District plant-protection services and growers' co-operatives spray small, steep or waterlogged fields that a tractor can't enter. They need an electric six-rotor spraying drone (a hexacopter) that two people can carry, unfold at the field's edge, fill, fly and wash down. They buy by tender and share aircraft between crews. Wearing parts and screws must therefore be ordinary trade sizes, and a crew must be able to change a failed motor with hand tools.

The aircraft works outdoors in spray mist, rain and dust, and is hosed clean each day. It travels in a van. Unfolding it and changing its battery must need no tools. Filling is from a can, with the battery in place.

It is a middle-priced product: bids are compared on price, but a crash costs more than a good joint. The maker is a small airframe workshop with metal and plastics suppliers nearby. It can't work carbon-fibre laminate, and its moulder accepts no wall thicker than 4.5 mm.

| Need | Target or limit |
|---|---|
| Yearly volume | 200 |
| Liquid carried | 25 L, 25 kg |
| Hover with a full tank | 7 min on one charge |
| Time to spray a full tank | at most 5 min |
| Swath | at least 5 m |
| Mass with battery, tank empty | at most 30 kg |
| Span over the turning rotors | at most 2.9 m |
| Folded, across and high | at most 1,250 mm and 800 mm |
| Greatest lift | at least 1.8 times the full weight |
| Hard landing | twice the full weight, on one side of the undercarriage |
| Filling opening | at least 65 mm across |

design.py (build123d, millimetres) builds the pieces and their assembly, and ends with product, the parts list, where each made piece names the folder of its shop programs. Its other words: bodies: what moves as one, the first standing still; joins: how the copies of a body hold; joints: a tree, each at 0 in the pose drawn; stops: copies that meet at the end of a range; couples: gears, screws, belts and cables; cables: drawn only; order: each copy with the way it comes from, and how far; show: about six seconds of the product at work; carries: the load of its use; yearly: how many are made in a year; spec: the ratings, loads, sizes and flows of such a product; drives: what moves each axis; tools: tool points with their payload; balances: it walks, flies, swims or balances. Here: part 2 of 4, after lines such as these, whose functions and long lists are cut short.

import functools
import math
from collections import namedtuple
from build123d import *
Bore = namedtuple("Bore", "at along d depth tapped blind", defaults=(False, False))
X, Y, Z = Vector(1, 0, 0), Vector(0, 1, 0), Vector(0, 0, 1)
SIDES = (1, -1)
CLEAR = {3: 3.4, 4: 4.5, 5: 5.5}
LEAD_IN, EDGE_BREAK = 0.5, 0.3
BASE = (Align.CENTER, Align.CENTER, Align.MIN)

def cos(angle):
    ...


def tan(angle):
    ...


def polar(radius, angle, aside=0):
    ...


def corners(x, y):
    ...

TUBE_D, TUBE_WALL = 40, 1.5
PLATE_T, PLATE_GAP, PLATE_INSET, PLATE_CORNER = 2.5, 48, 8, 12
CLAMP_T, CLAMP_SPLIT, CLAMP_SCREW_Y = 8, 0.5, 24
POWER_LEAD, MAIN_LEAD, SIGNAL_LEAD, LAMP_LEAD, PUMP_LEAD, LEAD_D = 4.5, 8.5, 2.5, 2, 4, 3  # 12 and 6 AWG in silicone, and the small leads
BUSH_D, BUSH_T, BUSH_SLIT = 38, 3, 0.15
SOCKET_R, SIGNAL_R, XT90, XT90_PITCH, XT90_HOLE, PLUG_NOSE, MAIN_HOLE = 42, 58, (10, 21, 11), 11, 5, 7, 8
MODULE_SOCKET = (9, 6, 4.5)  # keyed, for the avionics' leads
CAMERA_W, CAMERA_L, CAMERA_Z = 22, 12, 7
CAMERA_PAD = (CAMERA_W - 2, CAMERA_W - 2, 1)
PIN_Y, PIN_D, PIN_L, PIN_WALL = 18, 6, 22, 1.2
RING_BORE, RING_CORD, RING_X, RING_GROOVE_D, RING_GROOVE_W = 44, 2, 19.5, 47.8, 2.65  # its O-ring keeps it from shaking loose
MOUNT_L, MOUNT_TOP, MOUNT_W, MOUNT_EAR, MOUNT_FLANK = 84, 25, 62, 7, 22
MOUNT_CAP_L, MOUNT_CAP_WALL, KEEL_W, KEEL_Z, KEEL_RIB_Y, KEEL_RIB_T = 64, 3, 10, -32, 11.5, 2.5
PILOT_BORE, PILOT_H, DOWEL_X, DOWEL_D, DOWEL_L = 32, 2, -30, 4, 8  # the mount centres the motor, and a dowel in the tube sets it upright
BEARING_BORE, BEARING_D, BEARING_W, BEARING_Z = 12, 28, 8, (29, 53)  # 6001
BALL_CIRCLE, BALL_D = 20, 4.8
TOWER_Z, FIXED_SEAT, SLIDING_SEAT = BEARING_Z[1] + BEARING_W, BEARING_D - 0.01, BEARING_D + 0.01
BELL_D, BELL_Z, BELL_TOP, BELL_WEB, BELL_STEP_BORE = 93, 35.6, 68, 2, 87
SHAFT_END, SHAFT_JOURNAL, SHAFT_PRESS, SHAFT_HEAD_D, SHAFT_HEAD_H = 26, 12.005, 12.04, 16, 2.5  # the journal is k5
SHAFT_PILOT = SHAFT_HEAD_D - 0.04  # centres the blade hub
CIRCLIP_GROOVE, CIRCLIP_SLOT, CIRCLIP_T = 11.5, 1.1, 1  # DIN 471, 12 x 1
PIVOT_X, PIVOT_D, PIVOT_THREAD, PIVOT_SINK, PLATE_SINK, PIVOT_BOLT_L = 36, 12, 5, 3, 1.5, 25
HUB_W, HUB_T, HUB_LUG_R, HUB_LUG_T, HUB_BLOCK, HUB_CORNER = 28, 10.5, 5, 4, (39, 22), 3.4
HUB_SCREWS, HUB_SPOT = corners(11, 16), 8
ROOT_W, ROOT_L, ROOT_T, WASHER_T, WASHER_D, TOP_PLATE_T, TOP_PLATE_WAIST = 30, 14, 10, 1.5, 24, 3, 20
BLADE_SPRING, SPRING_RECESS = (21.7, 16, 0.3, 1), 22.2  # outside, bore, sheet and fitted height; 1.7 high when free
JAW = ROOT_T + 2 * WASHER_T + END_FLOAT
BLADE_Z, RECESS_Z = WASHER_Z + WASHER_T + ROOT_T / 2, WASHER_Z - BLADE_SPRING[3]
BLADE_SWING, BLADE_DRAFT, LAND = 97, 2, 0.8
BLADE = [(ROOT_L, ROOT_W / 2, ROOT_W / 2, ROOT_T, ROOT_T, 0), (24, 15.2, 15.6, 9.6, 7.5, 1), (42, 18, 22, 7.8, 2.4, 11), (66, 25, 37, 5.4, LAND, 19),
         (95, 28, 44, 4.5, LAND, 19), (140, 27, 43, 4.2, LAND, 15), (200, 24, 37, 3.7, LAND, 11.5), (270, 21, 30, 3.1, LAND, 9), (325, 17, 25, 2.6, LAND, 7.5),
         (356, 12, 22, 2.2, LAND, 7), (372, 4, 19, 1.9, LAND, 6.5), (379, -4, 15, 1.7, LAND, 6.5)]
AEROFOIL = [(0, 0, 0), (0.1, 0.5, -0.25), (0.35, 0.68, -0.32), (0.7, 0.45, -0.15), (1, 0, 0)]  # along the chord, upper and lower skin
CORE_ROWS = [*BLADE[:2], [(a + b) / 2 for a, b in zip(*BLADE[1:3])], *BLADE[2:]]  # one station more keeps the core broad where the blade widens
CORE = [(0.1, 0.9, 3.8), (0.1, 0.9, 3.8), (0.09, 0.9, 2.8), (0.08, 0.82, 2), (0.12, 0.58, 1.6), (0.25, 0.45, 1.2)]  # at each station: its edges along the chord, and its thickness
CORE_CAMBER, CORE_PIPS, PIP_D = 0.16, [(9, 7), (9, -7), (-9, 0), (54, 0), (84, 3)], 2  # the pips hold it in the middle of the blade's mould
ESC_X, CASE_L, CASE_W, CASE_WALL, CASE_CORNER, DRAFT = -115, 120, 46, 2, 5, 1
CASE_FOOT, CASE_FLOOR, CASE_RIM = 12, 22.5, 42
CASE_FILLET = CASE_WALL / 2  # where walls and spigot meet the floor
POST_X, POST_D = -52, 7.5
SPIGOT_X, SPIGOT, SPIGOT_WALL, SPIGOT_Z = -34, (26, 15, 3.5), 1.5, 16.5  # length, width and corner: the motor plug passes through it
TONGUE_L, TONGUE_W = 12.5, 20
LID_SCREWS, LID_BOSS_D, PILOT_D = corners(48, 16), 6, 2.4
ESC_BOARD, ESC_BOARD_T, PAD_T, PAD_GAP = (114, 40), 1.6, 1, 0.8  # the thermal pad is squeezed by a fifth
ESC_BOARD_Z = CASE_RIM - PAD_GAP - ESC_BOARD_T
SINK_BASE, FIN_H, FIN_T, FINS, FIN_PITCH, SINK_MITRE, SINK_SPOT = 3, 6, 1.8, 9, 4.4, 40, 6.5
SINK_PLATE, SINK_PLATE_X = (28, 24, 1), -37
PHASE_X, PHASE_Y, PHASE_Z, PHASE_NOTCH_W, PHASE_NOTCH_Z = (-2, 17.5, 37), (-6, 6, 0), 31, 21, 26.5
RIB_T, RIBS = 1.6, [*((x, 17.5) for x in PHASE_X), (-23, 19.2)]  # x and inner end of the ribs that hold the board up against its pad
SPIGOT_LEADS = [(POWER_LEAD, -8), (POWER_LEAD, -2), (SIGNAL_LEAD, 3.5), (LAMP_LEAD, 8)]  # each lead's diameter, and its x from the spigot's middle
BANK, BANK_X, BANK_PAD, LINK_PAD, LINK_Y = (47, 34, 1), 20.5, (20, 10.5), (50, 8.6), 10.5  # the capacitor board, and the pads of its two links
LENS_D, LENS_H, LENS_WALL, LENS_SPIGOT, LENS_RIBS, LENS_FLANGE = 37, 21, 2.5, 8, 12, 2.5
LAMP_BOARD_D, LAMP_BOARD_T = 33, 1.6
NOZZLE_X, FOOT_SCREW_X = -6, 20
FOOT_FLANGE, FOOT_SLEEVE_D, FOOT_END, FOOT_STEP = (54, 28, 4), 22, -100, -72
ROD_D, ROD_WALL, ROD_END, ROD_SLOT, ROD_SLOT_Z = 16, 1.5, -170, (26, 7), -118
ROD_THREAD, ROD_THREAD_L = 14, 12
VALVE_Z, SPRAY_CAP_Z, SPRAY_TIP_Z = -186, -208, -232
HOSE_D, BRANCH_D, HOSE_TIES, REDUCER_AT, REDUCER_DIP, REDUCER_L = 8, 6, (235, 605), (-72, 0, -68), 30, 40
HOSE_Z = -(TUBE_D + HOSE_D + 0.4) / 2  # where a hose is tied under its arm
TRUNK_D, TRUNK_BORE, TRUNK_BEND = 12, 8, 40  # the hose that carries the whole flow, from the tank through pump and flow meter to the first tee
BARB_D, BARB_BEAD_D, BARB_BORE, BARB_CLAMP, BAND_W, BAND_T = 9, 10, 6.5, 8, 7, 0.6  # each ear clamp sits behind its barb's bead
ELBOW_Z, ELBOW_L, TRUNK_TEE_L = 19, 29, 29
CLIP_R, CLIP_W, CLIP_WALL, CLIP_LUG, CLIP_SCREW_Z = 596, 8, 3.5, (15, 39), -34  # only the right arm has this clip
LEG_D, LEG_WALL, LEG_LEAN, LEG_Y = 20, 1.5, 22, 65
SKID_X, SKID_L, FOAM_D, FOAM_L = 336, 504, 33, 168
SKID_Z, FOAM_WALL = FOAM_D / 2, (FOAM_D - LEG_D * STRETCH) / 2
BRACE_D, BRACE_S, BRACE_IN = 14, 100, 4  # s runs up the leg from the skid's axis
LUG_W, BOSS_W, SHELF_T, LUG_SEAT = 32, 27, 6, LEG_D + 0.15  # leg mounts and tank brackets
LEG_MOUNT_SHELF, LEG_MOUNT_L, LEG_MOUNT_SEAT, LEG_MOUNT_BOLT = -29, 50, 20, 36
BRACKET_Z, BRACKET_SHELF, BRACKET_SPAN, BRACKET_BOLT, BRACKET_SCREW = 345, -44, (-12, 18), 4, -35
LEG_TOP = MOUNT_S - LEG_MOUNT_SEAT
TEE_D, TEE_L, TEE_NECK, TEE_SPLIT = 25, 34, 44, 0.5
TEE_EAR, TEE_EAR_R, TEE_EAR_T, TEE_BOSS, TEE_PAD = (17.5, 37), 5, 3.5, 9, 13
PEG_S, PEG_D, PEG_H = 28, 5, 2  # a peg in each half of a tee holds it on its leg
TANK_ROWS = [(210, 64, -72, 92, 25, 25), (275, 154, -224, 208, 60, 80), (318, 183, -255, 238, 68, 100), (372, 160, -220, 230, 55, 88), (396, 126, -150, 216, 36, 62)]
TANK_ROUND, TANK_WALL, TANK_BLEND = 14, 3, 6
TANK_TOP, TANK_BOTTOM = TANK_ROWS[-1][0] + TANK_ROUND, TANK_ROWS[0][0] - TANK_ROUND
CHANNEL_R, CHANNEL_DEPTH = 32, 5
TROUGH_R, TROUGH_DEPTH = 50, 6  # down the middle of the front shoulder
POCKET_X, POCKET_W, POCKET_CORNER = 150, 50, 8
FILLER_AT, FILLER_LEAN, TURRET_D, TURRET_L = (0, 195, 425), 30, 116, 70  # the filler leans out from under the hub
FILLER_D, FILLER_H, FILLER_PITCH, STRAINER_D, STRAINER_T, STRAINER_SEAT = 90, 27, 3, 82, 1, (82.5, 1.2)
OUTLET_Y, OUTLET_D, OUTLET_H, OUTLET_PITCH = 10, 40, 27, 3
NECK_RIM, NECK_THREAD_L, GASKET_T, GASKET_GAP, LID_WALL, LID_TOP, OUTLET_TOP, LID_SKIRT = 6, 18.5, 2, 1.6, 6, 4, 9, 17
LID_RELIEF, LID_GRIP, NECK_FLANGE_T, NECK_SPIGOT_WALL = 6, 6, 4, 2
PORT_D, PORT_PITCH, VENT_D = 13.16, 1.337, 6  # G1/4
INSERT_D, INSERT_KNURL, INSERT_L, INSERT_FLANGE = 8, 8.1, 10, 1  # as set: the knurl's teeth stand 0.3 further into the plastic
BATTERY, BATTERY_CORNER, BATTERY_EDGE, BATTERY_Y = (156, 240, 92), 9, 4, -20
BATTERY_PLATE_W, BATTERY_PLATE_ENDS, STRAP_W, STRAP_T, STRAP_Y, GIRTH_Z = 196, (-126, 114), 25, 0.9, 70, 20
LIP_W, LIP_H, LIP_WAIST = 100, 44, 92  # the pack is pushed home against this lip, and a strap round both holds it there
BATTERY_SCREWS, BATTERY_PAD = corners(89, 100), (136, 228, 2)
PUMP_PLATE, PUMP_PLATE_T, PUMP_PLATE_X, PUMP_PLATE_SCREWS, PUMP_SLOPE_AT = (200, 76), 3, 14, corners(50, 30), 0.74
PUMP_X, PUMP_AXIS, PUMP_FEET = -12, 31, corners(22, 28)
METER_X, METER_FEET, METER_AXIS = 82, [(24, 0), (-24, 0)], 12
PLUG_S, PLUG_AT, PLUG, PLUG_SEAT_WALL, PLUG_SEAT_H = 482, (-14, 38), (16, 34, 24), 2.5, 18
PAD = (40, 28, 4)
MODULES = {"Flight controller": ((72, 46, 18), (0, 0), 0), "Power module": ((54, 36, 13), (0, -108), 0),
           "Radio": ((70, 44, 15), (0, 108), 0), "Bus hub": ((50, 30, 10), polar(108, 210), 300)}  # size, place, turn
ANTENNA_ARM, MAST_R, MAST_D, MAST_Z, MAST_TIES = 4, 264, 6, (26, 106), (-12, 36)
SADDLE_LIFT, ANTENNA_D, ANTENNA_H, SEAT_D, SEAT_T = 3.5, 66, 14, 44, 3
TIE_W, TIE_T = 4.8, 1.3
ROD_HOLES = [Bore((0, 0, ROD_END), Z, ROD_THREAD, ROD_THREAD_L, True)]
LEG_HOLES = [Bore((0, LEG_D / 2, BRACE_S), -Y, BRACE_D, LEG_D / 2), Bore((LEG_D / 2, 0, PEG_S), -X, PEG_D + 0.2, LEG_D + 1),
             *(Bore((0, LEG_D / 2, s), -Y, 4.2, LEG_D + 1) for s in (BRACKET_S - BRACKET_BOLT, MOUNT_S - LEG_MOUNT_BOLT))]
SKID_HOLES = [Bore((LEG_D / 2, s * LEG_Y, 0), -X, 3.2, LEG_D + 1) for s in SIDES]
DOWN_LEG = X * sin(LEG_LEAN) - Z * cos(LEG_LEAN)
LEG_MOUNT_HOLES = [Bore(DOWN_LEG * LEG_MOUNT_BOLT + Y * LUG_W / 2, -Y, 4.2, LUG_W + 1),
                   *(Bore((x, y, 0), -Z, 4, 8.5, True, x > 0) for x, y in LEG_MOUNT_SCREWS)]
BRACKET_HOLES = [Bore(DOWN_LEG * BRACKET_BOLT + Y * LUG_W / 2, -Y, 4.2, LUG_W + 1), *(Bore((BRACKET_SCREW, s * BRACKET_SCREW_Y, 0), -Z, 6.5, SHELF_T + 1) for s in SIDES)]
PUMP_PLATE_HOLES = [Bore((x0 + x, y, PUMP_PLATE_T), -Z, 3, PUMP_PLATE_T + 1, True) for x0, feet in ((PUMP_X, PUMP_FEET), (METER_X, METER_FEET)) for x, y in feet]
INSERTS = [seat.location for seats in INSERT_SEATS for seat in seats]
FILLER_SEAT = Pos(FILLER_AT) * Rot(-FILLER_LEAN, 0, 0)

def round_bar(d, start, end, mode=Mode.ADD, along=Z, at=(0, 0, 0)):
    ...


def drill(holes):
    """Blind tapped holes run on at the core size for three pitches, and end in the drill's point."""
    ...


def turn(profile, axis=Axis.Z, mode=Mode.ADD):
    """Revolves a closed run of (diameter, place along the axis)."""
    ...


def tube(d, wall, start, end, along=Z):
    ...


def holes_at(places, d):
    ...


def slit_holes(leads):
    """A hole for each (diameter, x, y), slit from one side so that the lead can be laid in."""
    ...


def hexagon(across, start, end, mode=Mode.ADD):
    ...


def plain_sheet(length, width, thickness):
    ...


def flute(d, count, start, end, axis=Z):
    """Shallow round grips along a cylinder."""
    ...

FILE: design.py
def make_motor_shaft():
    groove, top = BEARING_Z[0] - CIRCLIP_SLOT, BELL_TOP + SHAFT_HEAD_H
    with BuildPart() as shaft:
        turn([(0, SHAFT_END), (BEARING_BORE - 2 * LEAD_IN, SHAFT_END), (SHAFT_JOURNAL, SHAFT_END + LEAD_IN), (SHAFT_JOURNAL, groove), (CIRCLIP_GROOVE, groove),
              (CIRCLIP_GROOVE, BEARING_Z[0]), (SHAFT_JOURNAL, BEARING_Z[0]), (SHAFT_JOURNAL, TOWER_Z), (SHAFT_PRESS, TOWER_Z + LEAD_IN), (SHAFT_PRESS, BELL_TOP),
              (SHAFT_PILOT, BELL_TOP), (SHAFT_PILOT, top - LEAD_IN), (SHAFT_PILOT - 2 * LEAD_IN, top), (0, top)])
        fillet(shaft.edges().filter_by(GeomType.CIRCLE).filter_by_position(Axis.Z, BELL_TOP - 0.1, BELL_TOP + 0.1).sort_by(SortBy.RADIUS)[0], LEAD_IN)
    return shaft.part


def make_bearing_ring(bore, d):
    with BuildPart() as ring:
        tube(d, (d - bore) / 2, 0, BEARING_W)
        chamfer(ring.edges().filter_by(GeomType.CIRCLE).filter_by(lambda e: round(2 * e.radius) in (BEARING_BORE, BEARING_D)), 0.3)
        with Locations((0, 0, BEARING_W / 2)):
            Torus(BALL_CIRCLE / 2, BALL_D / 2 + 0.03 * (d == BEARING_D), mode=Mode.SUBTRACT if d == BEARING_D else Mode.ADD)
    return ring.part


def make_circlip():
    inner = CIRCLIP_GROOVE / 2
    with BuildPart() as clip:
        with BuildSketch():
            with Locations((0, 0.4)):
                Circle(inner + 1.4)
            with Locations((0, -inner - 0.5)):
                Rectangle(10, 4)
            Circle(inner, mode=Mode.SUBTRACT)
            Rectangle(3.3, 2 * inner, align=(Align.CENTER, Align.MAX), mode=Mode.SUBTRACT)
            holes_at([(s * 3.3, -inner - 0.9) for s in SIDES], 1.7)
        extrude(amount=CIRCLIP_T)
    return clip.part


# ---- Rotor head


def hub_sections():
    """The hub's three levels: with the screws' lugs, the bar, and the block between the blades."""
    with BuildSketch() as bar:
        SlotCenterToCenter(2 * PIVOT_X, HUB_W)
    with BuildSketch() as foot:
        add(bar.sketch)
        Rectangle(2 * (HUB_SCREWS[0][0] + HUB_LUG_R), 2 * (HUB_SCREWS[0][1] + HUB_LUG_R))
        fillet(foot.vertices().filter_by(lambda v: abs(v.X) < PIVOT_X - 1), HUB_CORNER)
    with BuildSketch() as waisted:
        add(bar.sketch)
        holes_at(HUB_SCREWS, HUB_SPOT)
    with BuildSketch() as block:
        RectangleRounded(*HUB_BLOCK, 0.5)
    return foot.sketch, waisted.sketch, block.sketch


def make_blade_hub():
    with BuildPart() as hub:
        for section, height in zip(hub_sections(), (HUB_LUG_T, HUB_T, HUB_T + JAW)):
            extrude(section, height)
        drill([Bore((0, 0, 0), Z, SHAFT_HEAD_D, HUB_T + JAW)])
        drill([Bore((x, y, 0), Z, CLEAR[4], HUB_LUG_T) for x, y in HUB_SCREWS])
        for d, depth in ((SPRING_RECESS, HUB_T - RECESS_Z), (PIVOT_D, PIVOT_SINK), (PIVOT_THREAD, HUB_T)):
            drill([Bore((s * PIVOT_X, 0, HUB_T), -Z, d, depth) for s in SIDES])
    return hub.part


def top_plate_section():
    with BuildSketch() as section:
        with GridLocations(2 * PIVOT_X, 0, 2, 1):
            Circle(HUB_W / 2)
        Rectangle(2 * PIVOT_X, TOP_PLATE_WAIST)
        fillet(section.vertices().filter_by(lambda v: abs(v.X) < PIVOT_X), 10)
        holes_at([(s * PIVOT_X, 0) for s in SIDES], CLEAR[PIVOT_THREAD])
        holes_at([(0, 0)], 8)
        holes_at([(s * 14, 0) for s in SIDES], 5)
    return section.sketch


PLATE_SEATS = [Bore((s * PIVOT_X, 0, 0), Z, PIVOT_D, PLATE_SINK) for s in SIDES]


def make_hub_plate():
    with BuildPart() as plate:
        extrude(top_plate_section(), TOP_PLATE_T)
        drill(PLATE_SEATS)
    return plate.part


PIVOT_BUSH_D, PIVOT_BUSH_L, PIVOT_BUSH_BREAK = PIVOT_D - 0.03, PIVOT_SINK + JAW + PLATE_SINK, 0.3


def make_pivot_bush():
    with BuildPart() as bush:
        round_bar(PIVOT_BUSH_D, 0, PIVOT_BUSH_L)
        chamfer(bush.edges().filter_by(GeomType.CIRCLE), PIVOT_BUSH_BREAK)
        round_bar(CLEAR[PIVOT_THREAD], 0, PIVOT_BUSH_L, Mode.SUBTRACT)
    return bush.part


def flat_ring(d, bore, thickness):
    with BuildPart() as ring:
        with BuildSketch():
            Circle(d / 2)
            Circle(bore / 2, mode=Mode.SUBTRACT)
        extrude(amount=thickness)
    return ring.part


def make_friction_washer():
    return flat_ring(WASHER_D, PIVOT_D + 0.2, WASHER_T)


def blade_point(row, hand, chord, lift=0, inset=0):
    x, lead, trail, *_, pitch = row
    y = lead - inset - (lead + trail - 2 * inset) * chord
    return Vector(x, hand * y, y * tan(pitch) + lift)


def blade_section(row, hand):
    """An aerofoil between two edges, which are drafted both ways from the chord."""
    thickness, edge = row[3:5]
    upper, lower = ([blade_point(row, hand, p[0], s * edge / 2 + (thickness - edge) * p[k], edge / 2 * tan(BLADE_DRAFT)) for p in AEROFOIL] for s, k in ((1, 1), (-1, 2)))
    stations, nose, tail = [p[0] for p in AEROFOIL], blade_point(row, hand, 0), blade_point(row, hand, 1)
    return Wire([Edge.make_spline(upper, parameters=stations), Edge.make_line(upper[-1], tail), Edge.make_line(tail, lower[-1]),
                 Edge.make_spline(lower[::-1], parameters=[1 - s for s in stations[::-1]]), Edge.make_line(lower[0], nose), Edge.make_line(nose, upper[0])])


BLADE_EYE = Bore((0, 0, ROOT_T), -Z, PIVOT_D + 0.2, 2 * ROOT_T)


def blade_root(width, thickness):
    """Round behind the pivot, and drafted both ways from its middle."""
    face = width / 2 - thickness / 2 * tan(BLADE_DRAFT)
    flank = [(face, -thickness / 2), (width / 2, 0), (face, thickness / 2)]
    with BuildPart() as root:
        with BuildSketch(Plane.YZ):
            Polygon(*flank, *[(-y, -z) for y, z in flank], align=None)
        extrude(amount=ROOT_L)
        with BuildSketch(Plane.YZ):
            Polygon((0, -thickness / 2), *flank, (0, thickness / 2), align=None)
        revolve(axis=Axis.Z, revolution_arc=180)
    return root.part


@functools.cache
def blade_body(hand):
    """The root is solid, and runs into the aerofoil without a step."""
    with BuildPart() as body:
        loft([Face(blade_section(row, hand)) for row in BLADE])
        add(blade_root(ROOT_W, ROOT_T))
        drill([BLADE_EYE])
    return body.part


def core_section(row, core, hand):
    """Its corners, from the leading edge over the top; the fourth is the trailing edge."""
    nose, tail, thickness = core
    lift, inset = CORE_CAMBER * (row[3] - row[4]), thickness / 2 * tan(BLADE_DRAFT)
    return [blade_point(row, hand, chord, lift + s * thickness / 2) + Y * hand * inset * way * abs(s)
            for chord, s, way in ((nose, 0, -1), (nose, 1, -1), (tail, 1, 1), (tail, 0, 1), (tail, -1, 1), (nose, -1, -1))]


def core_body(hand):
    """With its pips run on past the blade's skins."""
    with BuildPart() as body:
        loft([Face(Wire.make_polygon(core_section(row, core, hand))) for row, core in zip(CORE_ROWS, CORE)], ruled=True)
        add(blade_root(ROOT_W * (CORE[0][1] - CORE[0][0]), CORE[0][2]))
        for x, y in CORE_PIPS:
            round_bar(PIP_D, -ROOT_T, ROOT_T, at=(x, hand * y, 0))
    return body.part


def blade_core(hand):
    with BuildPart() as core:
        add(core_body(hand))
        add(blade_body(hand), mode=Mode.INTERSECT)
    return core.part


def blade(hand):
    """Blades are paired within 0.2 g, and each head is balanced."""
    with BuildPart() as part:
        add(blade_body(hand))
        add(core_body(hand), mode=Mode.SUBTRACT)
    return part.part


def make_blade_core_cw():
    return blade_core(-1)


def make_blade_core_ccw():
    return blade_core(1)


def make_blade_cw():
    return blade(-1)


def make_blade_ccw():
    return blade(1)


# ---- Speed controller and lamp


SPIGOT_BORE = (SPIGOT[0] - 2 * SPIGOT_WALL, SPIGOT[1] - 2 * SPIGOT_WALL, SPIGOT[2] - SPIGOT_WALL)


def make_controller_case():
    posts = [(POST_X, s * CLAMP_SCREW_Y) for s in SIDES]
    floor, room = Plane.XY.offset(CASE_FLOOR), (CASE_L - 2 * CASE_WALL, CASE_W - 2 * CASE_WALL, CASE_CORNER - CASE_WALL)
    with BuildPart() as case:
        for height in (CASE_RIM, CASE_FOOT):
            with BuildSketch(floor):
                RectangleRounded(CASE_L, CASE_W, CASE_CORNER)
            extrude(amount=height - CASE_FLOOR, taper=DRAFT / 2)
        with BuildSketch(floor):
            RectangleRounded(room[0] - 0.6, room[1] - 0.6, room[2])
        extrude(amount=CASE_RIM - CASE_FLOOR, taper=-DRAFT / 2, mode=Mode.SUBTRACT)
        with BuildSketch(floor.offset(-CASE_WALL)):
            RectangleRounded(room[0] - 0.6, room[1] - 0.6, room[2])
        extrude(amount=-CASE_FLOOR, taper=-DRAFT, mode=Mode.SUBTRACT)
        fillet(case.faces().filter_by(Plane.XY).sort_by(SortBy.AREA)[-2:].edges(), CASE_FILLET)
        round_bar(TUBE_D, -CASE_L, CASE_L, Mode.SUBTRACT, X)  # the end walls sit on the tube
        with Locations(floor):
            with Locations(*posts):
                Cone(POST_D / 2 - 0.3, POST_D / 2, CASE_FLOOR - CLAMP_SPLIT, align=(Align.CENTER, Align.CENTER, Align.MAX))
            with Locations(*LID_SCREWS):
                Cone(LID_BOSS_D / 2 + 0.2, LID_BOSS_D / 2, ESC_BOARD_Z - CASE_FLOOR, align=BASE)
        for size, draft, mode in ((SPIGOT, DRAFT / 2, Mode.ADD), (SPIGOT_BORE, -DRAFT / 2, Mode.SUBTRACT)):
            with BuildSketch(floor):
                with Locations((SPIGOT_X, 0)):
                    RectangleRounded(*size)
            extrude(amount=SPIGOT_Z - CASE_FLOOR, taper=draft, mode=mode)
        fillet(case.faces().filter_by(Plane.XY).sort_by_distance((0, 0, 0))[0].inner_wires().edges(), CASE_FILLET)
        with BuildSketch(floor):
            for x, end in RIBS:
                with Locations((x, 0)), GridLocations(0, end + CASE_W / 2 - 1, 1, 2):
                    Rectangle(RIB_T, CASE_W / 2 - 1 - end + 0.2)
        extrude(amount=ESC_BOARD_Z - CASE_FLOOR, taper=DRAFT / 2)
        with BuildSketch(Plane.XY.offset(PHASE_NOTCH_Z)):  # the motor's leads are laid in from above, with the board
            with Locations((CASE_L / 2, 0)):
                Rectangle(3 * CASE_WALL, PHASE_NOTCH_W)
        extrude(amount=CASE_RIM - PHASE_NOTCH_Z, taper=-DRAFT / 2, mode=Mode.SUBTRACT)
        with BuildSketch(floor):  # ribs tie the bosses to the walls
            with Locations(*corners(LID_SCREWS[0][0], CASE_W / 2 - 3.5)):
                Rectangle(1.8, 4)
        extrude(amount=ESC_BOARD_Z - CASE_FLOOR - 1, taper=DRAFT / 2)
        with BuildSketch(floor):  # the tongue that the motor's base holds down
            with Locations((CASE_L / 2 - 1, 0)):
                Rectangle(TONGUE_L + 1, TONGUE_W, align=(Align.MIN, Align.CENTER))
        extrude(amount=MOUNT_TOP - CASE_FLOOR, taper=DRAFT)
        with Locations(*[(x, y, CLAMP_SPLIT) for x, y in posts]):
            Cone(PILOT_D / 2 + 0.1, PILOT_D / 2 - 0.1, CASE_FLOOR - CLAMP_SPLIT - CASE_WALL, align=BASE, mode=Mode.SUBTRACT)
        with Locations(*[(x, y, CASE_FLOOR + 1) for x, y in LID_SCREWS]):
            Cone(PILOT_D / 2 - 0.1, PILOT_D / 2 + 0.06, ESC_BOARD_Z - CASE_FLOOR - 1, align=BASE, mode=Mode.SUBTRACT)
    return case.part


SPIGOT_BUSH, SPIGOT_BUSH_HOLES = (SPIGOT_BORE[0] + 0.8, SPIGOT_BORE[1] + 0.8, SPIGOT_BORE[2]), [(d, x, 0) for d, x in SPIGOT_LEADS]


def make_spigot_bush():
    """It grips the leads and closes the case."""
    with BuildPart() as bush:
        with BuildSketch():
            RectangleRounded(*SPIGOT_BUSH)
            slit_holes(SPIGOT_BUSH_HOLES)
        extrude(amount=BUSH_T)
    return bush.part


def make_phase_seal():
    """It fills the notch in the case's end, and the heat sink presses it down; y runs up from the notch's floor."""
    with BuildPart() as seal:
        with BuildSketch():
            Rectangle(PHASE_NOTCH_W + 0.8, CASE_RIM - PHASE_NOTCH_Z + 0.6, align=(Align.CENTER, Align.MIN))
            holes_at([(y, PHASE_Z - PHASE_NOTCH_Z) for y in PHASE_Y], POWER_LEAD)
        extrude(amount=CASE_WALL)
    return seal.part


def sink_section():
    with BuildSketch() as section:
        Rectangle(CASE_W, SINK_BASE, align=(Align.CENTER, Align.MIN))
        with GridLocations(FIN_PITCH, 0, FINS, 1):
            Rectangle(FIN_T, SINK_BASE + FIN_H, align=(Align.CENTER, Align.MIN))
    return section.sketch


def make_heat_sink():
    top = SINK_BASE + FIN_H
    with BuildPart() as sink:
        extrude(Plane.YZ * sink_section(), CASE_L / 2, both=True)
        with BuildSketch(Plane.XZ):
            Trapezoid(CASE_L, top, 90 - SINK_MITRE, align=(Align.CENTER, Align.MIN))
        extrude(amount=CASE_W, both=True, mode=Mode.INTERSECT)
        drill([Bore((x, y, top), -Z, d, depth) for x, y in LID_SCREWS for d, depth in ((SINK_SPOT, FIN_H), (CLEAR[3], top))])
    return sink.part


def make_sink_plate():
    return plain_sheet(*SINK_PLATE)


def make_capacitor_board():
    return plain_sheet(*BANK)


def controller_sheet(thickness, hole):
    with BuildPart() as sheet:
        with BuildSketch():
            RectangleRounded(*ESC_BOARD, 3)
            holes_at(LID_SCREWS, hole)
        extrude(amount=thickness)
    return sheet.part


def make_controller_board():
    return controller_sheet(ESC_BOARD_T, 3.2)


def make_thermal_pad():
    return controller_sheet(PAD_T, 3.5)


def make_lamp_lens():
    spigot, seat = TUBE_D - 2 * TUBE_WALL - 0.2, LAMP_BOARD_D + 0.3
    with BuildPart() as lens:
        turn([(seat + 0.4, -LENS_SPIGOT), (spigot - 0.3, -LENS_SPIGOT), (spigot, 0), (TUBE_D + 1, 0), (TUBE_D + 0.8, LENS_FLANGE), (LENS_D, LENS_FLANGE),
              (LENS_D - 1, LENS_H - 3), (LENS_D - 7, LENS_H), (0, LENS_H), (0, LENS_H - LENS_WALL), (LENS_D - 8.5, LENS_H - LENS_WALL),
              (LENS_D - 1 - 2 * LENS_WALL, LENS_H - 4), (LENS_D - 2 * LENS_WALL, LAMP_BOARD_T), (seat, LAMP_BOARD_T)])
        with BuildSketch(Plane.XY.offset(LENS_FLANGE - 0.5)):
            with PolarLocations(LENS_D / 2, LENS_RIBS):
                Rectangle(3.4, 2.4)
        extrude(amount=LENS_H - 6, taper=DRAFT)
    return lens.part


def make_lamp_board():
    with BuildPart() as board:
        round_bar(LAMP_BOARD_D, 0, LAMP_BOARD_T)
    return board.part


# ---- Nozzle


def make_nozzle_foot():
    under = KEEL_Z - FOOT_FLANGE[2]
    with BuildPart() as foot:
        with BuildSketch(Plane.XY.offset(KEEL_Z)):
            RectangleRounded(*FOOT_FLANGE[:2], 8)
            holes_at([(s * FOOT_SCREW_X, 0) for s in SIDES], CLEAR[3])
        extrude(amount=-FOOT_FLANGE[2], taper=DRAFT)
        turn([(0, under), (FOOT_SLEEVE_D, under), (FOOT_SLEEVE_D - 1.6, FOOT_END), (0, FOOT_END)])
        for angle, span in ((0, 31), (90, 27)):  # gussets
            for z, size in ((under, (span, 2.4)), (under - 22, (FOOT_SLEEVE_D - 3, 1.6))):
                with BuildSketch(Plane.XY.offset(z)):
                    Rectangle(*size, rotation=angle)
            loft()
        turn([(0, KEEL_Z), (ROD_D - 0.8, KEEL_Z), (ROD_D - 1.8, FOOT_STEP), (ROD_D + 0.1, FOOT_STEP), (ROD_D + 0.6, FOOT_END), (0, FOOT_END)], mode=Mode.SUBTRACT)
    return foot.part


def make_nozzle_rod():
    with BuildPart() as rod:
        tube(ROD_D, ROD_WALL, ROD_END, FOOT_STEP)
        with BuildSketch(Plane.YZ):  # the hose goes in here
            with Locations((0, ROD_SLOT_Z)):
                SlotOverall(*ROD_SLOT, rotation=90)
        extrude(amount=-ROD_D, mode=Mode.SUBTRACT)
        drill(ROD_HOLES)
    return rod.part


BODY_THREAD_Z = ROD_END + ROD_THREAD_L - 2


def make_nozzle_body():
    """It screws out of the rod with its hose, which frees the push-in inlet."""
    with BuildPart() as body:
        turn([(0, ROD_END + 16), (11, ROD_END + 16), (11, BODY_THREAD_Z), (ROD_THREAD, BODY_THREAD_Z), (ROD_THREAD, ROD_END), (22, ROD_END), (22, ROD_END - 6), (17, ROD_END - 7), (17, SPRAY_CAP_Z + 10),
              (23, SPRAY_CAP_Z + 9), (23, SPRAY_CAP_Z + 6), (18, SPRAY_CAP_Z + 5), (18, SPRAY_CAP_Z - 14), (0, SPRAY_CAP_Z - 14)])
        round_bar(20, 0, 20, along=-X, at=(0, 0, VALVE_Z))
        round_bar(BRANCH_D + 0.2, ROD_END, ROD_END + 16, Mode.SUBTRACT)
        round_bar(4, SPRAY_CAP_Z - 14, ROD_END, Mode.SUBTRACT)
        round_bar(4, 0, 20, Mode.SUBTRACT, -X, (0, 0, VALVE_Z))
    return body.part


def make_valve_cap():
    with BuildPart() as cap:
        turn([(20, -6), (27, -6), (27, 5), (24, 8), (13, 8), (12, 18), (0, 18), (0, 0), (20, 0)])
        flute(27, 8, -6, 8)
    return cap.part


def make_spray_cap():
    with BuildPart() as cap:
        turn([(18, SPRAY_CAP_Z), (29, SPRAY_CAP_Z), (29, SPRAY_CAP_Z - 13), (19, SPRAY_TIP_Z + 5), (17, SPRAY_TIP_Z), (10, SPRAY_TIP_Z), (9, SPRAY_TIP_Z - 4),
              (1.5, SPRAY_TIP_Z - 4), (4, SPRAY_CAP_Z - 14), (18, SPRAY_CAP_Z - 14)])
        with Locations(*[(0, s * 15, SPRAY_CAP_Z - 8) for s in SIDES]):
            Box(5, 9, 14)
    return cap.part


def push_in(d, length, along):
    """One end of a push-in fitting, from the fitting's middle outward."""
    round_bar(d + 4, 0, length, along=along)
    round_bar(d + 7, length - 13, length - 3, along=along)
    round_bar(d + 5, length - 1.5, length, along=along)


def push_in_fitting(*ends):
    with BuildPart() as fitting:
        for d, length, along in ends:
            push_in(d, length, along)
        for d, length, along in ends:
            round_bar(d + 0.2, 6, length, Mode.SUBTRACT, along)
            round_bar(TRUNK_BORE if d == TRUNK_D else 5, 0, length, Mode.SUBTRACT, along)
    return fitting.part


def make_reducer():
    return push_in_fitting((HOSE_D, REDUCER_L / 2, -X), (BRANCH_D, REDUCER_L / 2, X))


def make_hose_tee():
    return push_in_fitting(*[(HOSE_D, 24, along) for along in (X, -X, Z)])


def make_trunk_tee():
    return push_in_fitting((HOSE_D, 24, X), (HOSE_D, 24, -X), (TRUNK_D, TRUNK_TEE_L, Z))


def cable_tie(d, offset, head):
    """A tie round an arm's tube and a second round thing at an offset above its axis."""
    with BuildPart() as tie:
        with BuildSketch(Plane.YZ):
            for grow, mode in ((TIE_T, Mode.ADD), (0, Mode.SUBTRACT)):
                big, small, lean = TUBE_D / 2 + grow, d / 2 + grow, math.degrees(math.asin((TUBE_D - d) / 2 / offset))
                Circle(big, mode=mode)
                with Locations((0, offset)):
                    Circle(small, mode=mode)
                Polygon(polar(big, lean), Vector(polar(small, lean)) + Y * offset, Vector(polar(small, 180 - lean)) + Y * offset, polar(big, 180 - lean), align=None, mode=mode)
        extrude(amount=TIE_W / 2, both=True)
        with Locations(head):
            Box(7.9, 8, 5.6)
    return tie.part


def make_hose_tie():
    return cable_tie(HOSE_D + 0.4, -HOSE_Z, Pos(0, 0, TUBE_D / 2 + HOSE_D + 3.7))


def make_hose_clip():
    with BuildPart() as clip:
        with BuildSketch(Plane.YZ) as section:
            Circle(TUBE_D / 2 + CLIP_WALL)
            Rectangle(*CLIP_LUG, align=(Align.CENTER, Align.MAX))
            fillet(section.vertices().filter_by(lambda v: v.Y < -TUBE_D / 2), 3)
            Circle(TUBE_D / 2, mode=Mode.SUBTRACT)
            with Locations((0, HOSE_Z / 2)):
                SlotCenterToCenter(-HOSE_Z, HOSE_D + 0.4, rotation=90, mode=Mode.SUBTRACT)
            Rectangle(2, 2 * CLIP_LUG[1], align=(Align.CENTER, Align.MAX), mode=Mode.SUBTRACT)
        extrude(amount=CLIP_W / 2, both=True)
        round_bar(CLEAR[3], -CLIP_LUG[0], CLIP_LUG[0], Mode.SUBTRACT, Y, (0, 0, CLIP_SCREW_Z))
    return clip.part


def make_hose_clamp():
    with BuildPart() as clamp:
        tube(TRUNK_D + 2 * BAND_T, BAND_T, -BAND_W / 2, BAND_W / 2, X)
        with Locations((0, 0, TRUNK_D / 2 + 0.2)):  # the crimped ear
            Box(BAND_W, 4.5, 2.4, align=BASE)
    return clamp.part


def make_mast_tie():
    return cable_tie(TUBE_D, SADDLE_LIFT, Rot(90, 0, 0) * Pos(0, 0, TUBE_D / 2 + 3.3))


# ---- Landing gear


def make_leg():
    with BuildPart() as leg:
        tube(LEG_D, LEG_WALL, LEG_D / 2, LEG_TOP)
        drill(LEG_HOLES)
    return leg.part


def make_brace():
    with BuildPart() as brace:
        tube(BRACE_D, LEG_WALL, BRACE_IN - LEG_Y, LEG_Y - BRACE_IN, Y)
    return brace.part


def make_skid():
    with BuildPart() as skid:
        tube(LEG_D, LEG_WALL, -SKID_L / 2, SKID_L / 2, Y)
        drill(SKID_HOLES)
    return skid.part


def make_skid_sleeve():
    with BuildPart() as sleeve:
        tube(FOAM_D, FOAM_WALL, 0, FOAM_L)
    return sleeve.part


def make_skid_plug():
    with BuildPart() as plug:
        round_bar(LEG_D, 0, 3)
        fillet(plug.edges().sort_by(Axis.Z)[-1], 1.2)
        tube(LEG_D - 5.4, 1.2, -11, 0)
        for rib in range(1, 5):
            tube(LEG_D - 2 * LEG_WALL + 0.8, 2.4, -2.4 * rib, 0.9 - 2.4 * rib)
    return plug.part


TEE_HOLES = [Bore((x, y, 0), Z, d, TEE_PAD) for x, y, d in ((*TEE_EAR, CLEAR[3]), (-TEE_EAR[0], TEE_EAR[1], PILOT_D), (0, 0, CLEAR[3]))]

def make_tee_half():
    """The skid lies along x and the leg along y."""
    with BuildPart() as half:
        round_bar(TEE_D, -TEE_L, TEE_L, along=X)
        round_bar(TEE_D - 0.2, 0, TEE_NECK + 2, along=Y)
        with BuildSketch(Plane.XY.offset(TEE_SPLIT)):
            with Locations((0, TEE_EAR[1])):
                SlotCenterToCenter(2 * TEE_EAR[0], 2 * TEE_EAR_R)
        extrude(amount=TEE_EAR_T, taper=DRAFT)
        with Locations((0, 0, TEE_SPLIT)):
            Cone(5, 4.5, TEE_PAD - TEE_SPLIT, align=BASE)
            with Locations((-TEE_EAR[0], TEE_EAR[1])):  # takes the other half's screw
                Cone(3.5, 3.3, TEE_BOSS, align=BASE)
        with BuildSketch(Plane.XY.offset(TEE_SPLIT)):
            Polygon((-TEE_L / 2, -TEE_D), (TEE_L / 2, -TEE_D), (TEE_L / 2, TEE_D * 0.7), (TEE_L, TEE_D * 0.7), (TEE_L, TEE_NECK), (-TEE_L, TEE_NECK),
                    (-TEE_L, TEE_D * 0.7), (-TEE_L / 2, TEE_D * 0.7), align=None)
        extrude(amount=TEE_D, taper=DRAFT, mode=Mode.INTERSECT)
        round_bar(LEG_D, -TEE_L, TEE_L, Mode.SUBTRACT, X)
        round_bar(LEG_D, LEG_D / 4, 2 * TEE_NECK, Mode.SUBTRACT, Y)
        round_bar(PEG_D, LEG_D / 2 - PEG_H, LEG_D / 2, at=(0, PEG_S, 0))
        drill(TEE_HOLES)
    return half.part


def leg_lug_section(shelf, start, end):
    """A level shelf on a boss that leans with the leg; start: None where the boss is cut off level with the shelf."""
    with BuildSketch() as section:
        with Locations(Rot(0, 0, LEG_LEAN)), Locations((0, -end)):
            Rectangle(BOSS_W, end - (-BOSS_W if start is None else start), align=(Align.CENTER, Align.MIN))
        Rectangle(-shelf, SHELF_T, align=(Align.MAX, Align.MAX))
        if start is None:
            Rectangle(4 * BOSS_W, 4 * BOSS_W, align=(Align.CENTER, Align.MIN), mode=Mode.SUBTRACT)
        fillet(section.vertices(), 2)
    return section.sketch


def make_leg_mount():
    with BuildPart() as mount:
        extrude(Plane.XZ * leg_lug_section(LEG_MOUNT_SHELF, None, LEG_MOUNT_L), LUG_W / 2, both=True)
        round_bar(LUG_SEAT, LEG_MOUNT_SEAT, LEG_MOUNT_L + 1, Mode.SUBTRACT, DOWN_LEG)
        drill(LEG_MOUNT_HOLES)
    return mount.part


def make_tank_bracket():
    with BuildPart() as bracket:
        extrude(Plane.XZ * leg_lug_section(BRACKET_SHELF, *BRACKET_SPAN), LUG_W / 2, both=True)
        round_bar(LUG_SEAT, BRACKET_SPAN[0] - 1, BRACKET_SPAN[1] + 1, Mode.SUBTRACT, DOWN_LEG)
        drill(BRACKET_HOLES)
    return bracket.part


# ---- Tank and what it carries


def creases(part):
    """The edges at which two faces meet at an angle."""
    sides = {}
    for face in part.faces():
        for edge in face.edges():
            sides.setdefault(edge, []).append(face)
    return [edge for edge, faces in sides.items() if len(faces) == 2 and edge.length > 0.01 and faces[0].normal_at(edge @ 0.5).get_angle(faces[1].normal_at(edge @ 0.5)) > 5]


@functools.cache
def tank_body(wall=0):
    """The closed tank as it leaves the mould, or with a wall the room inside it."""
    points = [(s * x, y, z) for z, half, front, rear, a, b in TANK_ROWS for s in SIDES for x, y in ((half - a, front), (half, front + a), (half, rear - b), (half - b, rear))]
    with BuildPart() as pocket:
        with Locations((POCKET_X - wall, 0, BRACKET_Z + INSERT_FLANGE + wall)):
            Box(100, POCKET_W + 2 * wall, 200, align=(Align.MIN, Align.CENTER, Align.MAX))
        fillet(pocket.edges(), POCKET_CORNER + wall)
    with BuildPart() as turret:
        round_bar(TURRET_D - 2 * wall, -TURRET_L, -wall)
        fillet(turret.edges().sort_by(Axis.Z)[-1], TANK_BLEND - wall)
    (foot_z, _, foot_y, *_), (top_z, _, top_y, *_) = TANK_ROWS[-2:]
    slope = Vector(0, foot_y - top_y, foot_z - top_z).normalized()
    trough = Vector(0, top_y, top_z) + slope.cross(X) * (TANK_ROUND + TROUGH_R - TROUGH_DEPTH)
    with BuildPart() as body:
        ConvexPolyhedron(points)
        offset(amount=TANK_ROUND - wall)
        add([Rot(0, 0, angle) * Pos(0, s * LEG_Y, 0) * pocket.part for angle in (0, 180) for s in SIDES], mode=Mode.SUBTRACT)
        for s in SIDES:  # channels for the battery's straps, which also stiffen the top
            round_bar(2 * (CHANNEL_R + wall), -200, 200, Mode.SUBTRACT, X, (0, BATTERY_Y + s * STRAP_Y, TANK_TOP + CHANNEL_R - CHANNEL_DEPTH))
        round_bar(2 * (TROUGH_R + wall), -60, 140, Mode.SUBTRACT, slope, trough)
        fillet(creases(body.part), TANK_BLEND - wall)
        add(FILLER_SEAT * turret.part)
        fillet(creases(body.part), TANK_BLEND + wall)
    return body.part


def neck_spigot(d):
    return d - 2 * (NECK_RIM - NECK_SPIGOT_WALL)


FILLER_HOLE, OUTLET_HOLE = Bore(FILLER_AT, -Plane(FILLER_SEAT).z_dir, neck_spigot(FILLER_D), 6), Bore((0, OUTLET_Y, TANK_BOTTOM), Z, neck_spigot(OUTLET_D), 6)


def insert_body(wall=0):
    """The mould's pin for an insert, or with a wall the blind boss that grows over it."""
    with BuildPart() as body:
        round_bar(INSERT_D + 2 * wall, -INSERT_L - wall, 0 if wall else INSERT_FLANGE)
        if wall:
            fillet(body.edges().sort_by(Axis.Z)[0], wall)
    return body.part


def make_tank():
    """Only the filler and the outlet pierce the wall."""
    with BuildPart() as room:
        add(tank_body(TANK_WALL))
        add([seat * insert_body(TANK_WALL) for seat in INSERTS], mode=Mode.SUBTRACT)
    with BuildPart() as tank:
        add(tank_body())
        add(room.part, mode=Mode.SUBTRACT)
        add([seat * insert_body() for seat in INSERTS], mode=Mode.SUBTRACT)
        add([Solid.make_cylinder(h.d / 2, h.depth + 1, Plane(Vector(h.at) - h.along, z_dir=h.along)) for h in (FILLER_HOLE, OUTLET_HOLE)], mode=Mode.SUBTRACT)
    return tank.part


def make_tank_insert():
    with BuildPart() as insert:
        add(insert_body())
        round_bar(INSERT_KNURL, 1 - INSERT_L, 0)
        round_bar(11, 0, INSERT_FLANGE)
        round_bar(5, 1.5 - INSERT_L, INSERT_FLANGE, Mode.SUBTRACT)
    return insert.part


def neck_outside(d, height):
    """A threaded neck from its mouth at z = 0 down to the flange that is spin-welded to the tank, and the spigot that centres it."""
    flange, spigot = d + 2 * LID_WALL, neck_spigot(d) - 0.1
    return [(d - 3, 0), (d, -1.5), (d, NECK_FLANGE_T - height), (flange, NECK_FLANGE_T - height), (flange, -height), (spigot, -height), (spigot, -height - TANK_WALL)]


def neck_inside(d, seat=None):
    """From the mouth down to the bore; seat: the diameter and depth of a recess for the strainer."""
    bore = d - 2 * NECK_RIM
    return [(seat[0], 0), (seat[0], -seat[1]), (bore, -seat[1])] if seat else [(bore, 0)]


def tank_neck(d, height, seat=None):
    with BuildPart() as neck:
        turn([(d - 2 * NECK_RIM, -height - TANK_WALL), *neck_inside(d, seat)[::-1], *neck_outside(d, height)])
    return neck.part


def make_filler_neck():
    """The strainer lies below its rim, on which the gasket seals."""
    return tank_neck(FILLER_D, FILLER_H, STRAINER_SEAT)


def make_outlet_neck():
    return tank_neck(OUTLET_D, OUTLET_H)


def lid_flutes(d):
    return d // 5


def neck_lid(d, top, hole):
    """A screw cap that lies on its gasket at z = 0 and hangs down from there."""
    outside = d + 2 * LID_WALL
    with BuildPart() as lid:
        turn([(hole, top), (outside - 3, top), (outside, top - 1.5), (outside, -LID_SKIRT), (d, -LID_SKIRT), (d, -LID_RELIEF), (d + 1, -LID_RELIEF), (d + 1, 0), (hole, 0)])
        flute(outside, lid_flutes(d), LID_GRIP - LID_SKIRT, top)
    return lid.part


def make_filler_cap():
    return neck_lid(FILLER_D, LID_TOP, VENT_D)


def make_outlet_cap():
    return neck_lid(OUTLET_D, OUTLET_TOP, PORT_D)


def make_vent_valve():
    """It lets air in as the tank empties, and no liquid out; its flange lies on z = 0."""
    with BuildPart() as valve:
        turn([(2.5, 1.2), (9, 1.2), (10, 0), (VENT_D + 0.1, 0), (VENT_D + 0.1, -LID_TOP), (VENT_D + 1.4, -LID_TOP), (VENT_D - 0.5, -LID_TOP - 2), (4, -LID_TOP - 8), (2.5, -LID_TOP - 8)])
    return valve.part


def make_filler_gasket():
    return flat_ring(FILLER_D, FILLER_D - 2 * NECK_RIM, GASKET_T)


def make_outlet_gasket():
    return flat_ring(OUTLET_D, OUTLET_D - 2 * NECK_RIM, GASKET_T)


def make_strainer():
    mouth = FILLER_D - 2 * NECK_RIM
    with BuildPart() as strainer:
        turn([(mouth - 3, STRAINER_T), (STRAINER_D, STRAINER_T), (STRAINER_D, 0), (mouth - 1, 0), (mouth - 12, -70), (0, -70), (0, -69), (mouth - 14, -69)])
        with Locations((0, 0, -38)), PolarLocations(mouth / 2 - 4, 8):
            Box(14, 16, 46, mode=Mode.SUBTRACT)  # the mesh spans these windows
    return strainer.part


def make_outlet_elbow():
    with BuildPart() as elbow:
        round_bar(PORT_D, -7, 0)
        hexagon(21, 0, 7)
        round_bar(20, 7, ELBOW_Z + 10)
        round_bar(19, 0, ELBOW_L, along=X, at=(0, 0, ELBOW_Z))
        round_bar(TRUNK_BORE, -7, ELBOW_Z + TRUNK_BORE / 2, Mode.SUBTRACT)
        round_bar(TRUNK_D + 0.2, 0, ELBOW_L, Mode.SUBTRACT, X, (0, 0, ELBOW_Z))
    return elbow.part


LIP_Y, LIP_BEND = BATTERY[1] / 2, PLATE_T
LIP_FOOT, LIP_STRAP_Z = PLATE_T + LIP_BEND, PLATE_T + BATTERY_PAD[2] + GIRTH_Z


def battery_plate_sections():
    """The floor up to the bend, and the lip from the bend upward."""
    front, rear = BATTERY_PLATE_ENDS
    with BuildSketch() as floor:
        with Locations((0, (front + rear) / 2)):
            RectangleRounded(BATTERY_PLATE_W, rear - front, 14)
        Rectangle(LIP_W, LIP_Y - LIP_BEND, align=(Align.CENTER, Align.MIN))
        holes_at(BATTERY_SCREWS, 6.6)
        with Locations(*corners(BATTERY[0] / 2 + 1, STRAP_Y)):
            SlotOverall(STRAP_W + 6, 5, rotation=90, mode=Mode.SUBTRACT)
        for s in SIDES:
            with Locations((s * 36, 0)), GridLocations(0, 22, 1, 9):
                SlotOverall(58, 11, rotation=s * 25, mode=Mode.SUBTRACT)
    with BuildSketch() as lip:
        Rectangle(LIP_W, LIP_H - LIP_FOOT, align=(Align.CENTER, Align.MIN))
        fillet(lip.vertices().group_by(Axis.Y)[-1], 3)
        with Locations((0, LIP_STRAP_Z - LIP_FOOT)), GridLocations(LIP_W, 0, 2, 1):  # the strap can't slip out of this waist
            RectangleRounded(LIP_W - LIP_WAIST, STRAP_W + 4, 1.5, mode=Mode.SUBTRACT)
    return floor.sketch, lip.sketch


def make_battery_plate():
    floor, lip = battery_plate_sections()
    with BuildPart() as plate:
        extrude(floor, PLATE_T)
        with BuildSketch(Plane.XZ.offset(LIP_BEND - LIP_Y)):
            Rectangle(LIP_W, PLATE_T, align=(Align.CENTER, Align.MIN))
        revolve(axis=Axis((0, LIP_Y - LIP_BEND, LIP_FOOT), X), revolution_arc=90)
        extrude(Pos(0, LIP_Y, LIP_FOOT) * Rot(90, 0, 0) * lip, PLATE_T, Y)
    return plate.part


def make_battery():
    w, length, h = BATTERY
    with BuildPart() as pack:
        for start, end, inset in ((-length / 2, 24 - length / 2, 0), (24 - length / 2, 26 - length / 2, 1), (26 - length / 2, length / 2 - 26, 0),
                                  (length / 2 - 26, length / 2 - 24, 1), (length / 2 - 24, length / 2, 0)):
            with BuildSketch(Plane.XZ.offset(-end)):
                RectangleRounded(w - 2 * inset, h - inset, BATTERY_CORNER, align=(Align.CENTER, Align.MIN))
            extrude(amount=end - start)
        chamfer(pack.faces().sort_by(Axis.Y)[0].edges() + pack.faces().sort_by(Axis.Y)[-1].edges(), BATTERY_EDGE)
        with BuildSketch(Plane.XZ.offset(length / 2)):  # the charge gauge's panel
            with Locations((0, h * 0.64)):
                Polygon((-34, -15), (-12, -15), (0, -9), (12, -15), (34, -15), (34, 15), (12, 15), (0, 9), (-12, 15), (-34, 15), align=None)
                holes_at([(-21, 0)], 12)
            with Locations(*[(s * 52, h / 2) for s in SIDES]):
                Rectangle(2, h - 12)
        extrude(amount=-1.5, mode=Mode.SUBTRACT)
    return pack.part


def make_battery_strap():
    w, _, h = BATTERY
    with BuildPart() as strap:
        with BuildSketch(Plane.XZ) as loop:
            with Locations((0, h)):
                Rectangle(w, h + BATTERY_PAD[2] + PLATE_T, align=(Align.CENTER, Align.MAX))
            fillet(loop.vertices().group_by(Axis.Y)[-1], BATTERY_CORNER)
            inside = loop.face()
            offset(amount=STRAP_T)
            add(inside, mode=Mode.SUBTRACT)
        extrude(amount=STRAP_W / 2, both=True)
    return strap.part


def make_girth_strap():
    x, y = BATTERY[0] / 2 + STRAP_T, BATTERY[1] / 2
    side = [(x - BATTERY_EDGE, -y), (x, BATTERY_EDGE - y), (x, y - BATTERY_EDGE), (x - BATTERY_EDGE, y), (LIP_WAIST / 2, y + PLATE_T)]
    with BuildPart() as strap:
        with BuildSketch() as loop:
            Polygon(*side, *[(-a, b) for a, b in side[::-1]], align=None)
            inside = loop.face()
            offset(amount=STRAP_T)
            add(inside, mode=Mode.SUBTRACT)
        extrude(amount=STRAP_W / 2, both=True)
    return strap.part


def make_pump_plate():
    with BuildPart() as plate:
        with BuildSketch():
            with Locations((PUMP_PLATE_X, 0)):
                RectangleRounded(*PUMP_PLATE, 8)
            holes_at(PUMP_PLATE_SCREWS, 6.6)
            with Locations((PUMP_X, 0)), GridLocations(0, 18, 1, 3):
                SlotOverall(110, 9, mode=Mode.SUBTRACT)
        extrude(amount=PUMP_PLATE_T)
        drill(PUMP_PLATE_HOLES)
    return plate.part


PUMP_PORT_X, PUMP_PORT_Y, METER_PORT = -72, 44, 30


def barb(at, along, start, end):
    round_bar(BARB_D, start, end, along=along, at=at)
    round_bar(BARB_BEAD_D, end - 4, end - 1, along=along, at=at)


def make_pump():
    axis = (0, 0, PUMP_AXIS)
    with BuildPart() as pump:
        with BuildSketch():
            RectangleRounded(2 * PUMP_FEET[0][0] + 12, 2 * PUMP_FEET[0][1] + 10, 4)
            holes_at(PUMP_FEET, CLEAR[3])
        extrude(amount=3)
        Box(40, 24, PUMP_AXIS, align=BASE)
        round_bar(48, -34, 52, along=X, at=axis)
        fillet(pump.faces().sort_by(Axis.X)[-1].edges(), 4)
        for start, end, size in ((-60, -34, 52), (-84, -60, 50)):  # the crank case and the valve head
            with BuildSketch(Plane.YZ.offset(start)):
                with Locations((0, PUMP_AXIS)):
                    RectangleRounded(size, size, 12)
            extrude(amount=end - start)
        for k in range(5):
            y, z = polar(20, 90 + 72 * k)
            round_bar(6, -86, -84, along=X, at=(0, y, PUMP_AXIS + z))
        for s in SIDES:
            round_bar(14, -88, -84, along=X, at=(0, s * 7.5, PUMP_AXIS))
            barb((PUMP_PORT_X, 0, PUMP_AXIS), Y * s, 0, PUMP_PORT_Y)
        round_bar(BARB_BORE, -PUMP_PORT_Y, PUMP_PORT_Y, Mode.SUBTRACT, Y, (PUMP_PORT_X, 0, PUMP_AXIS))
        for d, start, end in ((34, -28, 30), (6.1, -58, 52), (24, -54, -40)):  # the rotor's room
            round_bar(d, start, end, Mode.SUBTRACT, X, axis)
    return pump.part


def make_pump_rotor():
    with BuildPart() as rotor:
        round_bar(6, -57.9, 51, along=X)
        round_bar(33, -26, 28, along=X)
        round_bar(18, -52, -42, along=X, at=(0, 0, 2))  # the eccentric that works the diaphragm
    return rotor.part


def make_flow_meter():
    with BuildPart() as meter:
        with BuildSketch():
            SlotCenterToCenter(2 * METER_FEET[0][0], 10)
            holes_at(METER_FEET, CLEAR[3])
        extrude(amount=3)
        round_bar(36, 0, 2 * METER_AXIS)
        chamfer(meter.faces().sort_by(Axis.Z)[-1].edges(), 2)
        for s in SIDES:
            barb((0, 0, METER_AXIS), Y * s, 0, METER_PORT)
        round_bar(BARB_BORE, -METER_PORT, METER_PORT, Mode.SUBTRACT, Y, (0, 0, METER_AXIS))
    return meter.part


def make_plug_seat():
    """It is clamped round a leg, which stands along z."""
    with BuildPart() as seat:
        with BuildSketch():
            Circle(LEG_D / 2 + 3)
            with Locations(PLUG_AT):
                RectangleRounded(PLUG[0] + 2 * PLUG_SEAT_WALL, PLUG[1] + 2 * PLUG_SEAT_WALL, 4)
            Polygon((2, 8), (-8, 22), (-18, 20), (-10, 4), align=None)
            Rectangle(13, LEG_D + 1, align=(Align.CENTER, Align.MAX))
            Circle(LEG_D / 2, mode=Mode.SUBTRACT)
            Rectangle(2, LEG_D + 1, align=(Align.CENTER, Align.MAX), mode=Mode.SUBTRACT)
            with Locations(PLUG_AT):
                add(plug_outline(PLUG[0] + 0.3, PLUG[1] + 0.3), mode=Mode.SUBTRACT)
        extrude(amount=PLUG_SEAT_H / 2, both=True)
        round_bar(CLEAR[3], -8, 8, Mode.SUBTRACT, X, (0, -LEG_D / 2 - 6.5, 0))
        turn([(LEG_D - 1, 1.5 - PLUG_SEAT_H / 2), (LEG_D + 2, -PLUG_SEAT_H / 2), (LEG_D - 1, -PLUG_SEAT_H / 2)], mode=Mode.SUBTRACT)
    return seat.part


def plug_outline(thickness, width):
    """Two cut corners key it."""
    with BuildSketch() as outline:
        Rectangle(thickness, width)
        chamfer(outline.vertices().group_by(Axis.Y)[-1], thickness / 4)
    return outline.sketch


def plug_half(thickness, width, height, nose):
    """A two-pole plug with its nose, or the socket that takes it; they meet at z = 0."""
    way = 1 if nose else -1
    with BuildPart() as half:
        extrude(plug_outline(thickness, width), way * height)
        extrude(plug_outline(thickness - 2 + way * 0.02, width - 2 + way * 0.02), -PLUG_NOSE, mode=Mode.ADD if nose else Mode.SUBTRACT)
        with Locations((0, 0, way * height / 2)), GridLocations(thickness, 0, 2, 1):
            Box(1, width / 2, height / 2, mode=Mode.SUBTRACT)
    return half.part


# ---- Avionics and antenna


def make_foam_pad():
    return plain_sheet(*PAD)


def make_camera_pad():
    return plain_sheet(*CAMERA_PAD)


def make_battery_pad():
    return plain_sheet(*BATTERY_PAD)


def make_module(name):
    length, width, height = MODULES[name][0]
    with BuildPart() as module:
        with BuildSketch():
            RectangleRounded(length, width, 3)
        extrude(amount=height)
        chamfer(module.faces().sort_by(Axis.Z)[-1].edges(), 1.5)
        with Locations(*[(x, s * width / 2, height * 0.45) for x in (-length / 4, 0, length / 4) for s in SIDES]):  # keyed sockets
            Box(*MODULE_SOCKET, mode=Mode.SUBTRACT)
        if name == "Radio":  # its fan's grille
            with Locations((0, 0, height)), PolarLocations(10, 8):
                Box(11, 4, 4, mode=Mode.SUBTRACT)
    return module.part


def make_camera():
    with BuildPart() as camera:
        with BuildSketch():
            RectangleRounded(CAMERA_W, CAMERA_W, 3)
        extrude(amount=CAMERA_L)
        chamfer(camera.faces().sort_by(Axis.Z)[-1].edges(), 1)
        turn([(0, CAMERA_L), (13, CAMERA_L), (13, CAMERA_L + 4), (10, CAMERA_L + 4), (8, CAMERA_L + 2.5), (0, CAMERA_L + 3.5)])
        with Locations((CAMERA_W / 2, 0, CAMERA_L / 2)):
            Box(*MODULE_SOCKET, rotation=(0, 0, 90), mode=Mode.SUBTRACT)
    return camera.part


def make_mast_foot():
    with BuildPart() as foot:
        round_bar(TUBE_D, MAST_TIES[0] - 6, MAST_TIES[1] + 6, along=X, at=(0, 0, SADDLE_LIFT))
        with Locations((0, 0, TUBE_D / 4)):
            Box(200, TUBE_D, TUBE_D, align=BASE, mode=Mode.INTERSECT)
        turn([(0, TUBE_D / 2 - 2), (MAST_D + 9, TUBE_D / 2 - 2), (MAST_D + 4, MAST_Z[0] + 14), (0, MAST_Z[0] + 14)])
        round_bar(TUBE_D, -100, 100, Mode.SUBTRACT, X)
        round_bar(MAST_D + 0.3, *MAST_Z, Mode.SUBTRACT)
    return foot.part


def make_mast():
    with BuildPart() as mast:
        round_bar(MAST_D, *MAST_Z)
    return mast.part


def make_antenna_seat():
    with BuildPart() as seat:
        turn([(0, 0), (MAST_D + 0.3, 0), (MAST_D + 0.3, -14), (MAST_D + 4, -14), (MAST_D + 6, -2), (MAST_D + 10, 0), (SEAT_D, 0), (SEAT_D, SEAT_T), (0, SEAT_T)])
    return seat.part


def make_antenna():
    with BuildPart() as antenna:
        turn([(0, 0), (ANTENNA_D - 8, 0), (ANTENNA_D, 4), (ANTENNA_D, 8), (ANTENNA_D - 12, ANTENNA_H - 1), (ANTENNA_D - 20, ANTENNA_H - 1), (ANTENNA_D - 22, ANTENNA_H), (0, ANTENNA_H)])
        fillet(antenna.edges().filter_by(GeomType.CIRCLE).filter_by(lambda e: e.radius > ANTENNA_D / 2 - 1), 3)
        with Locations((1 - ANTENNA_D / 2, 0, 6)):
            Box(*MODULE_SOCKET, rotation=(0, 0, 90), mode=Mode.SUBTRACT)
    return antenna.part


# ---- Standard parts


def make_cap_screw(d, length):
    head, key = {3: (5.5, 2.5), 4: (7, 3), 5: (8.5, 4)}[d]
    with BuildPart() as screw:
        turn([(0, -length), (d - 0.7, -length), (d, 0.4 - length), (d, 0), (head, 0), (head, d - 0.3), (head - 0.6, d), (0, d)])
        hexagon(key, d * 0.45, d, Mode.SUBTRACT)
    return screw.part


def make_button_screw(d, length):
    head, height, key = {3: (5.7, 1.65, 2), 4: (7.6, 2.2, 2.5), 5: (9.5, 2.75, 3)}[d]
    with BuildPart() as screw:
        turn([(0, -length), (d - 0.7, -length), (d, 0.4 - length), (d, 0), (head, 0), (head, height * 0.2), (head * 0.82, height * 0.65), (head * 0.48, height), (0, height)])
        hexagon(key, height * 0.35, height, Mode.SUBTRACT)
    return screw.part


def make_tapping_screw(length):
    with BuildPart() as screw:
        turn([(0, -length), (0.6, -length), (2.9, 2.3 - length), (2.9, 0), (5.5, 0), (5.5, 1.4), (3.6, 2.4), (0, 2.4)])
        with Locations((0, 0, 2.4)), PolarLocations(0, 2, angular_range=180):
            Box(3, 0.7, 2.6, mode=Mode.SUBTRACT)
    return screw.part


def make_lock_nut(d):
    across = {3: 5.5, 4: 7}[d]
    with BuildPart() as nut:
        hexagon(across, 0, 0.8 * d)
        round_bar(across - 0.4, 0, d + 1)
        round_bar(d, 0, d + 1, Mode.SUBTRACT)
    return nut.part


def make_hinge_pin():
    """Free, it is 0.5 larger than its hole. It stays with the tongue, which grips more of it, and turns stiffly in the fork."""
    with BuildPart() as pin:
        round_bar(PIN_D + 0.04, 0, PIN_L)
        chamfer(pin.edges().filter_by(GeomType.CIRCLE), PIN_WALL / 2)
        round_bar(PIN_D - 2 * PIN_WALL, 0, PIN_L, Mode.SUBTRACT)
        Box(PIN_D, 0.7, PIN_L, align=(Align.MIN, Align.CENTER, Align.MIN), mode=Mode.SUBTRACT)
    return pin.part


def make_dowel():
    with BuildPart() as dowel:
        round_bar(DOWEL_D, 0, DOWEL_L)
        chamfer(dowel.edges().filter_by(GeomType.CIRCLE), 0.4)
    return dowel.part


def make_o_ring():
    with BuildPart() as ring:
        Torus((RING_BORE + RING_CORD) / 2, RING_CORD / 2)
    return ring.part


def make_wave_washer(d, bore, sheet, height):
    """Three waves, at its fitted height."""
    wave = (height - sheet) / 2
    edges = [Edge.make_spline([(*polar(size / 2, a), wave + wave * cos(3 * a)) for a in range(0, 360, 10)], periodic=True) for size in (bore, d)]
    with BuildPart() as washer:
        extrude(Face.make_surface_from_curves(*edges), sheet, Z)
    return washer.part
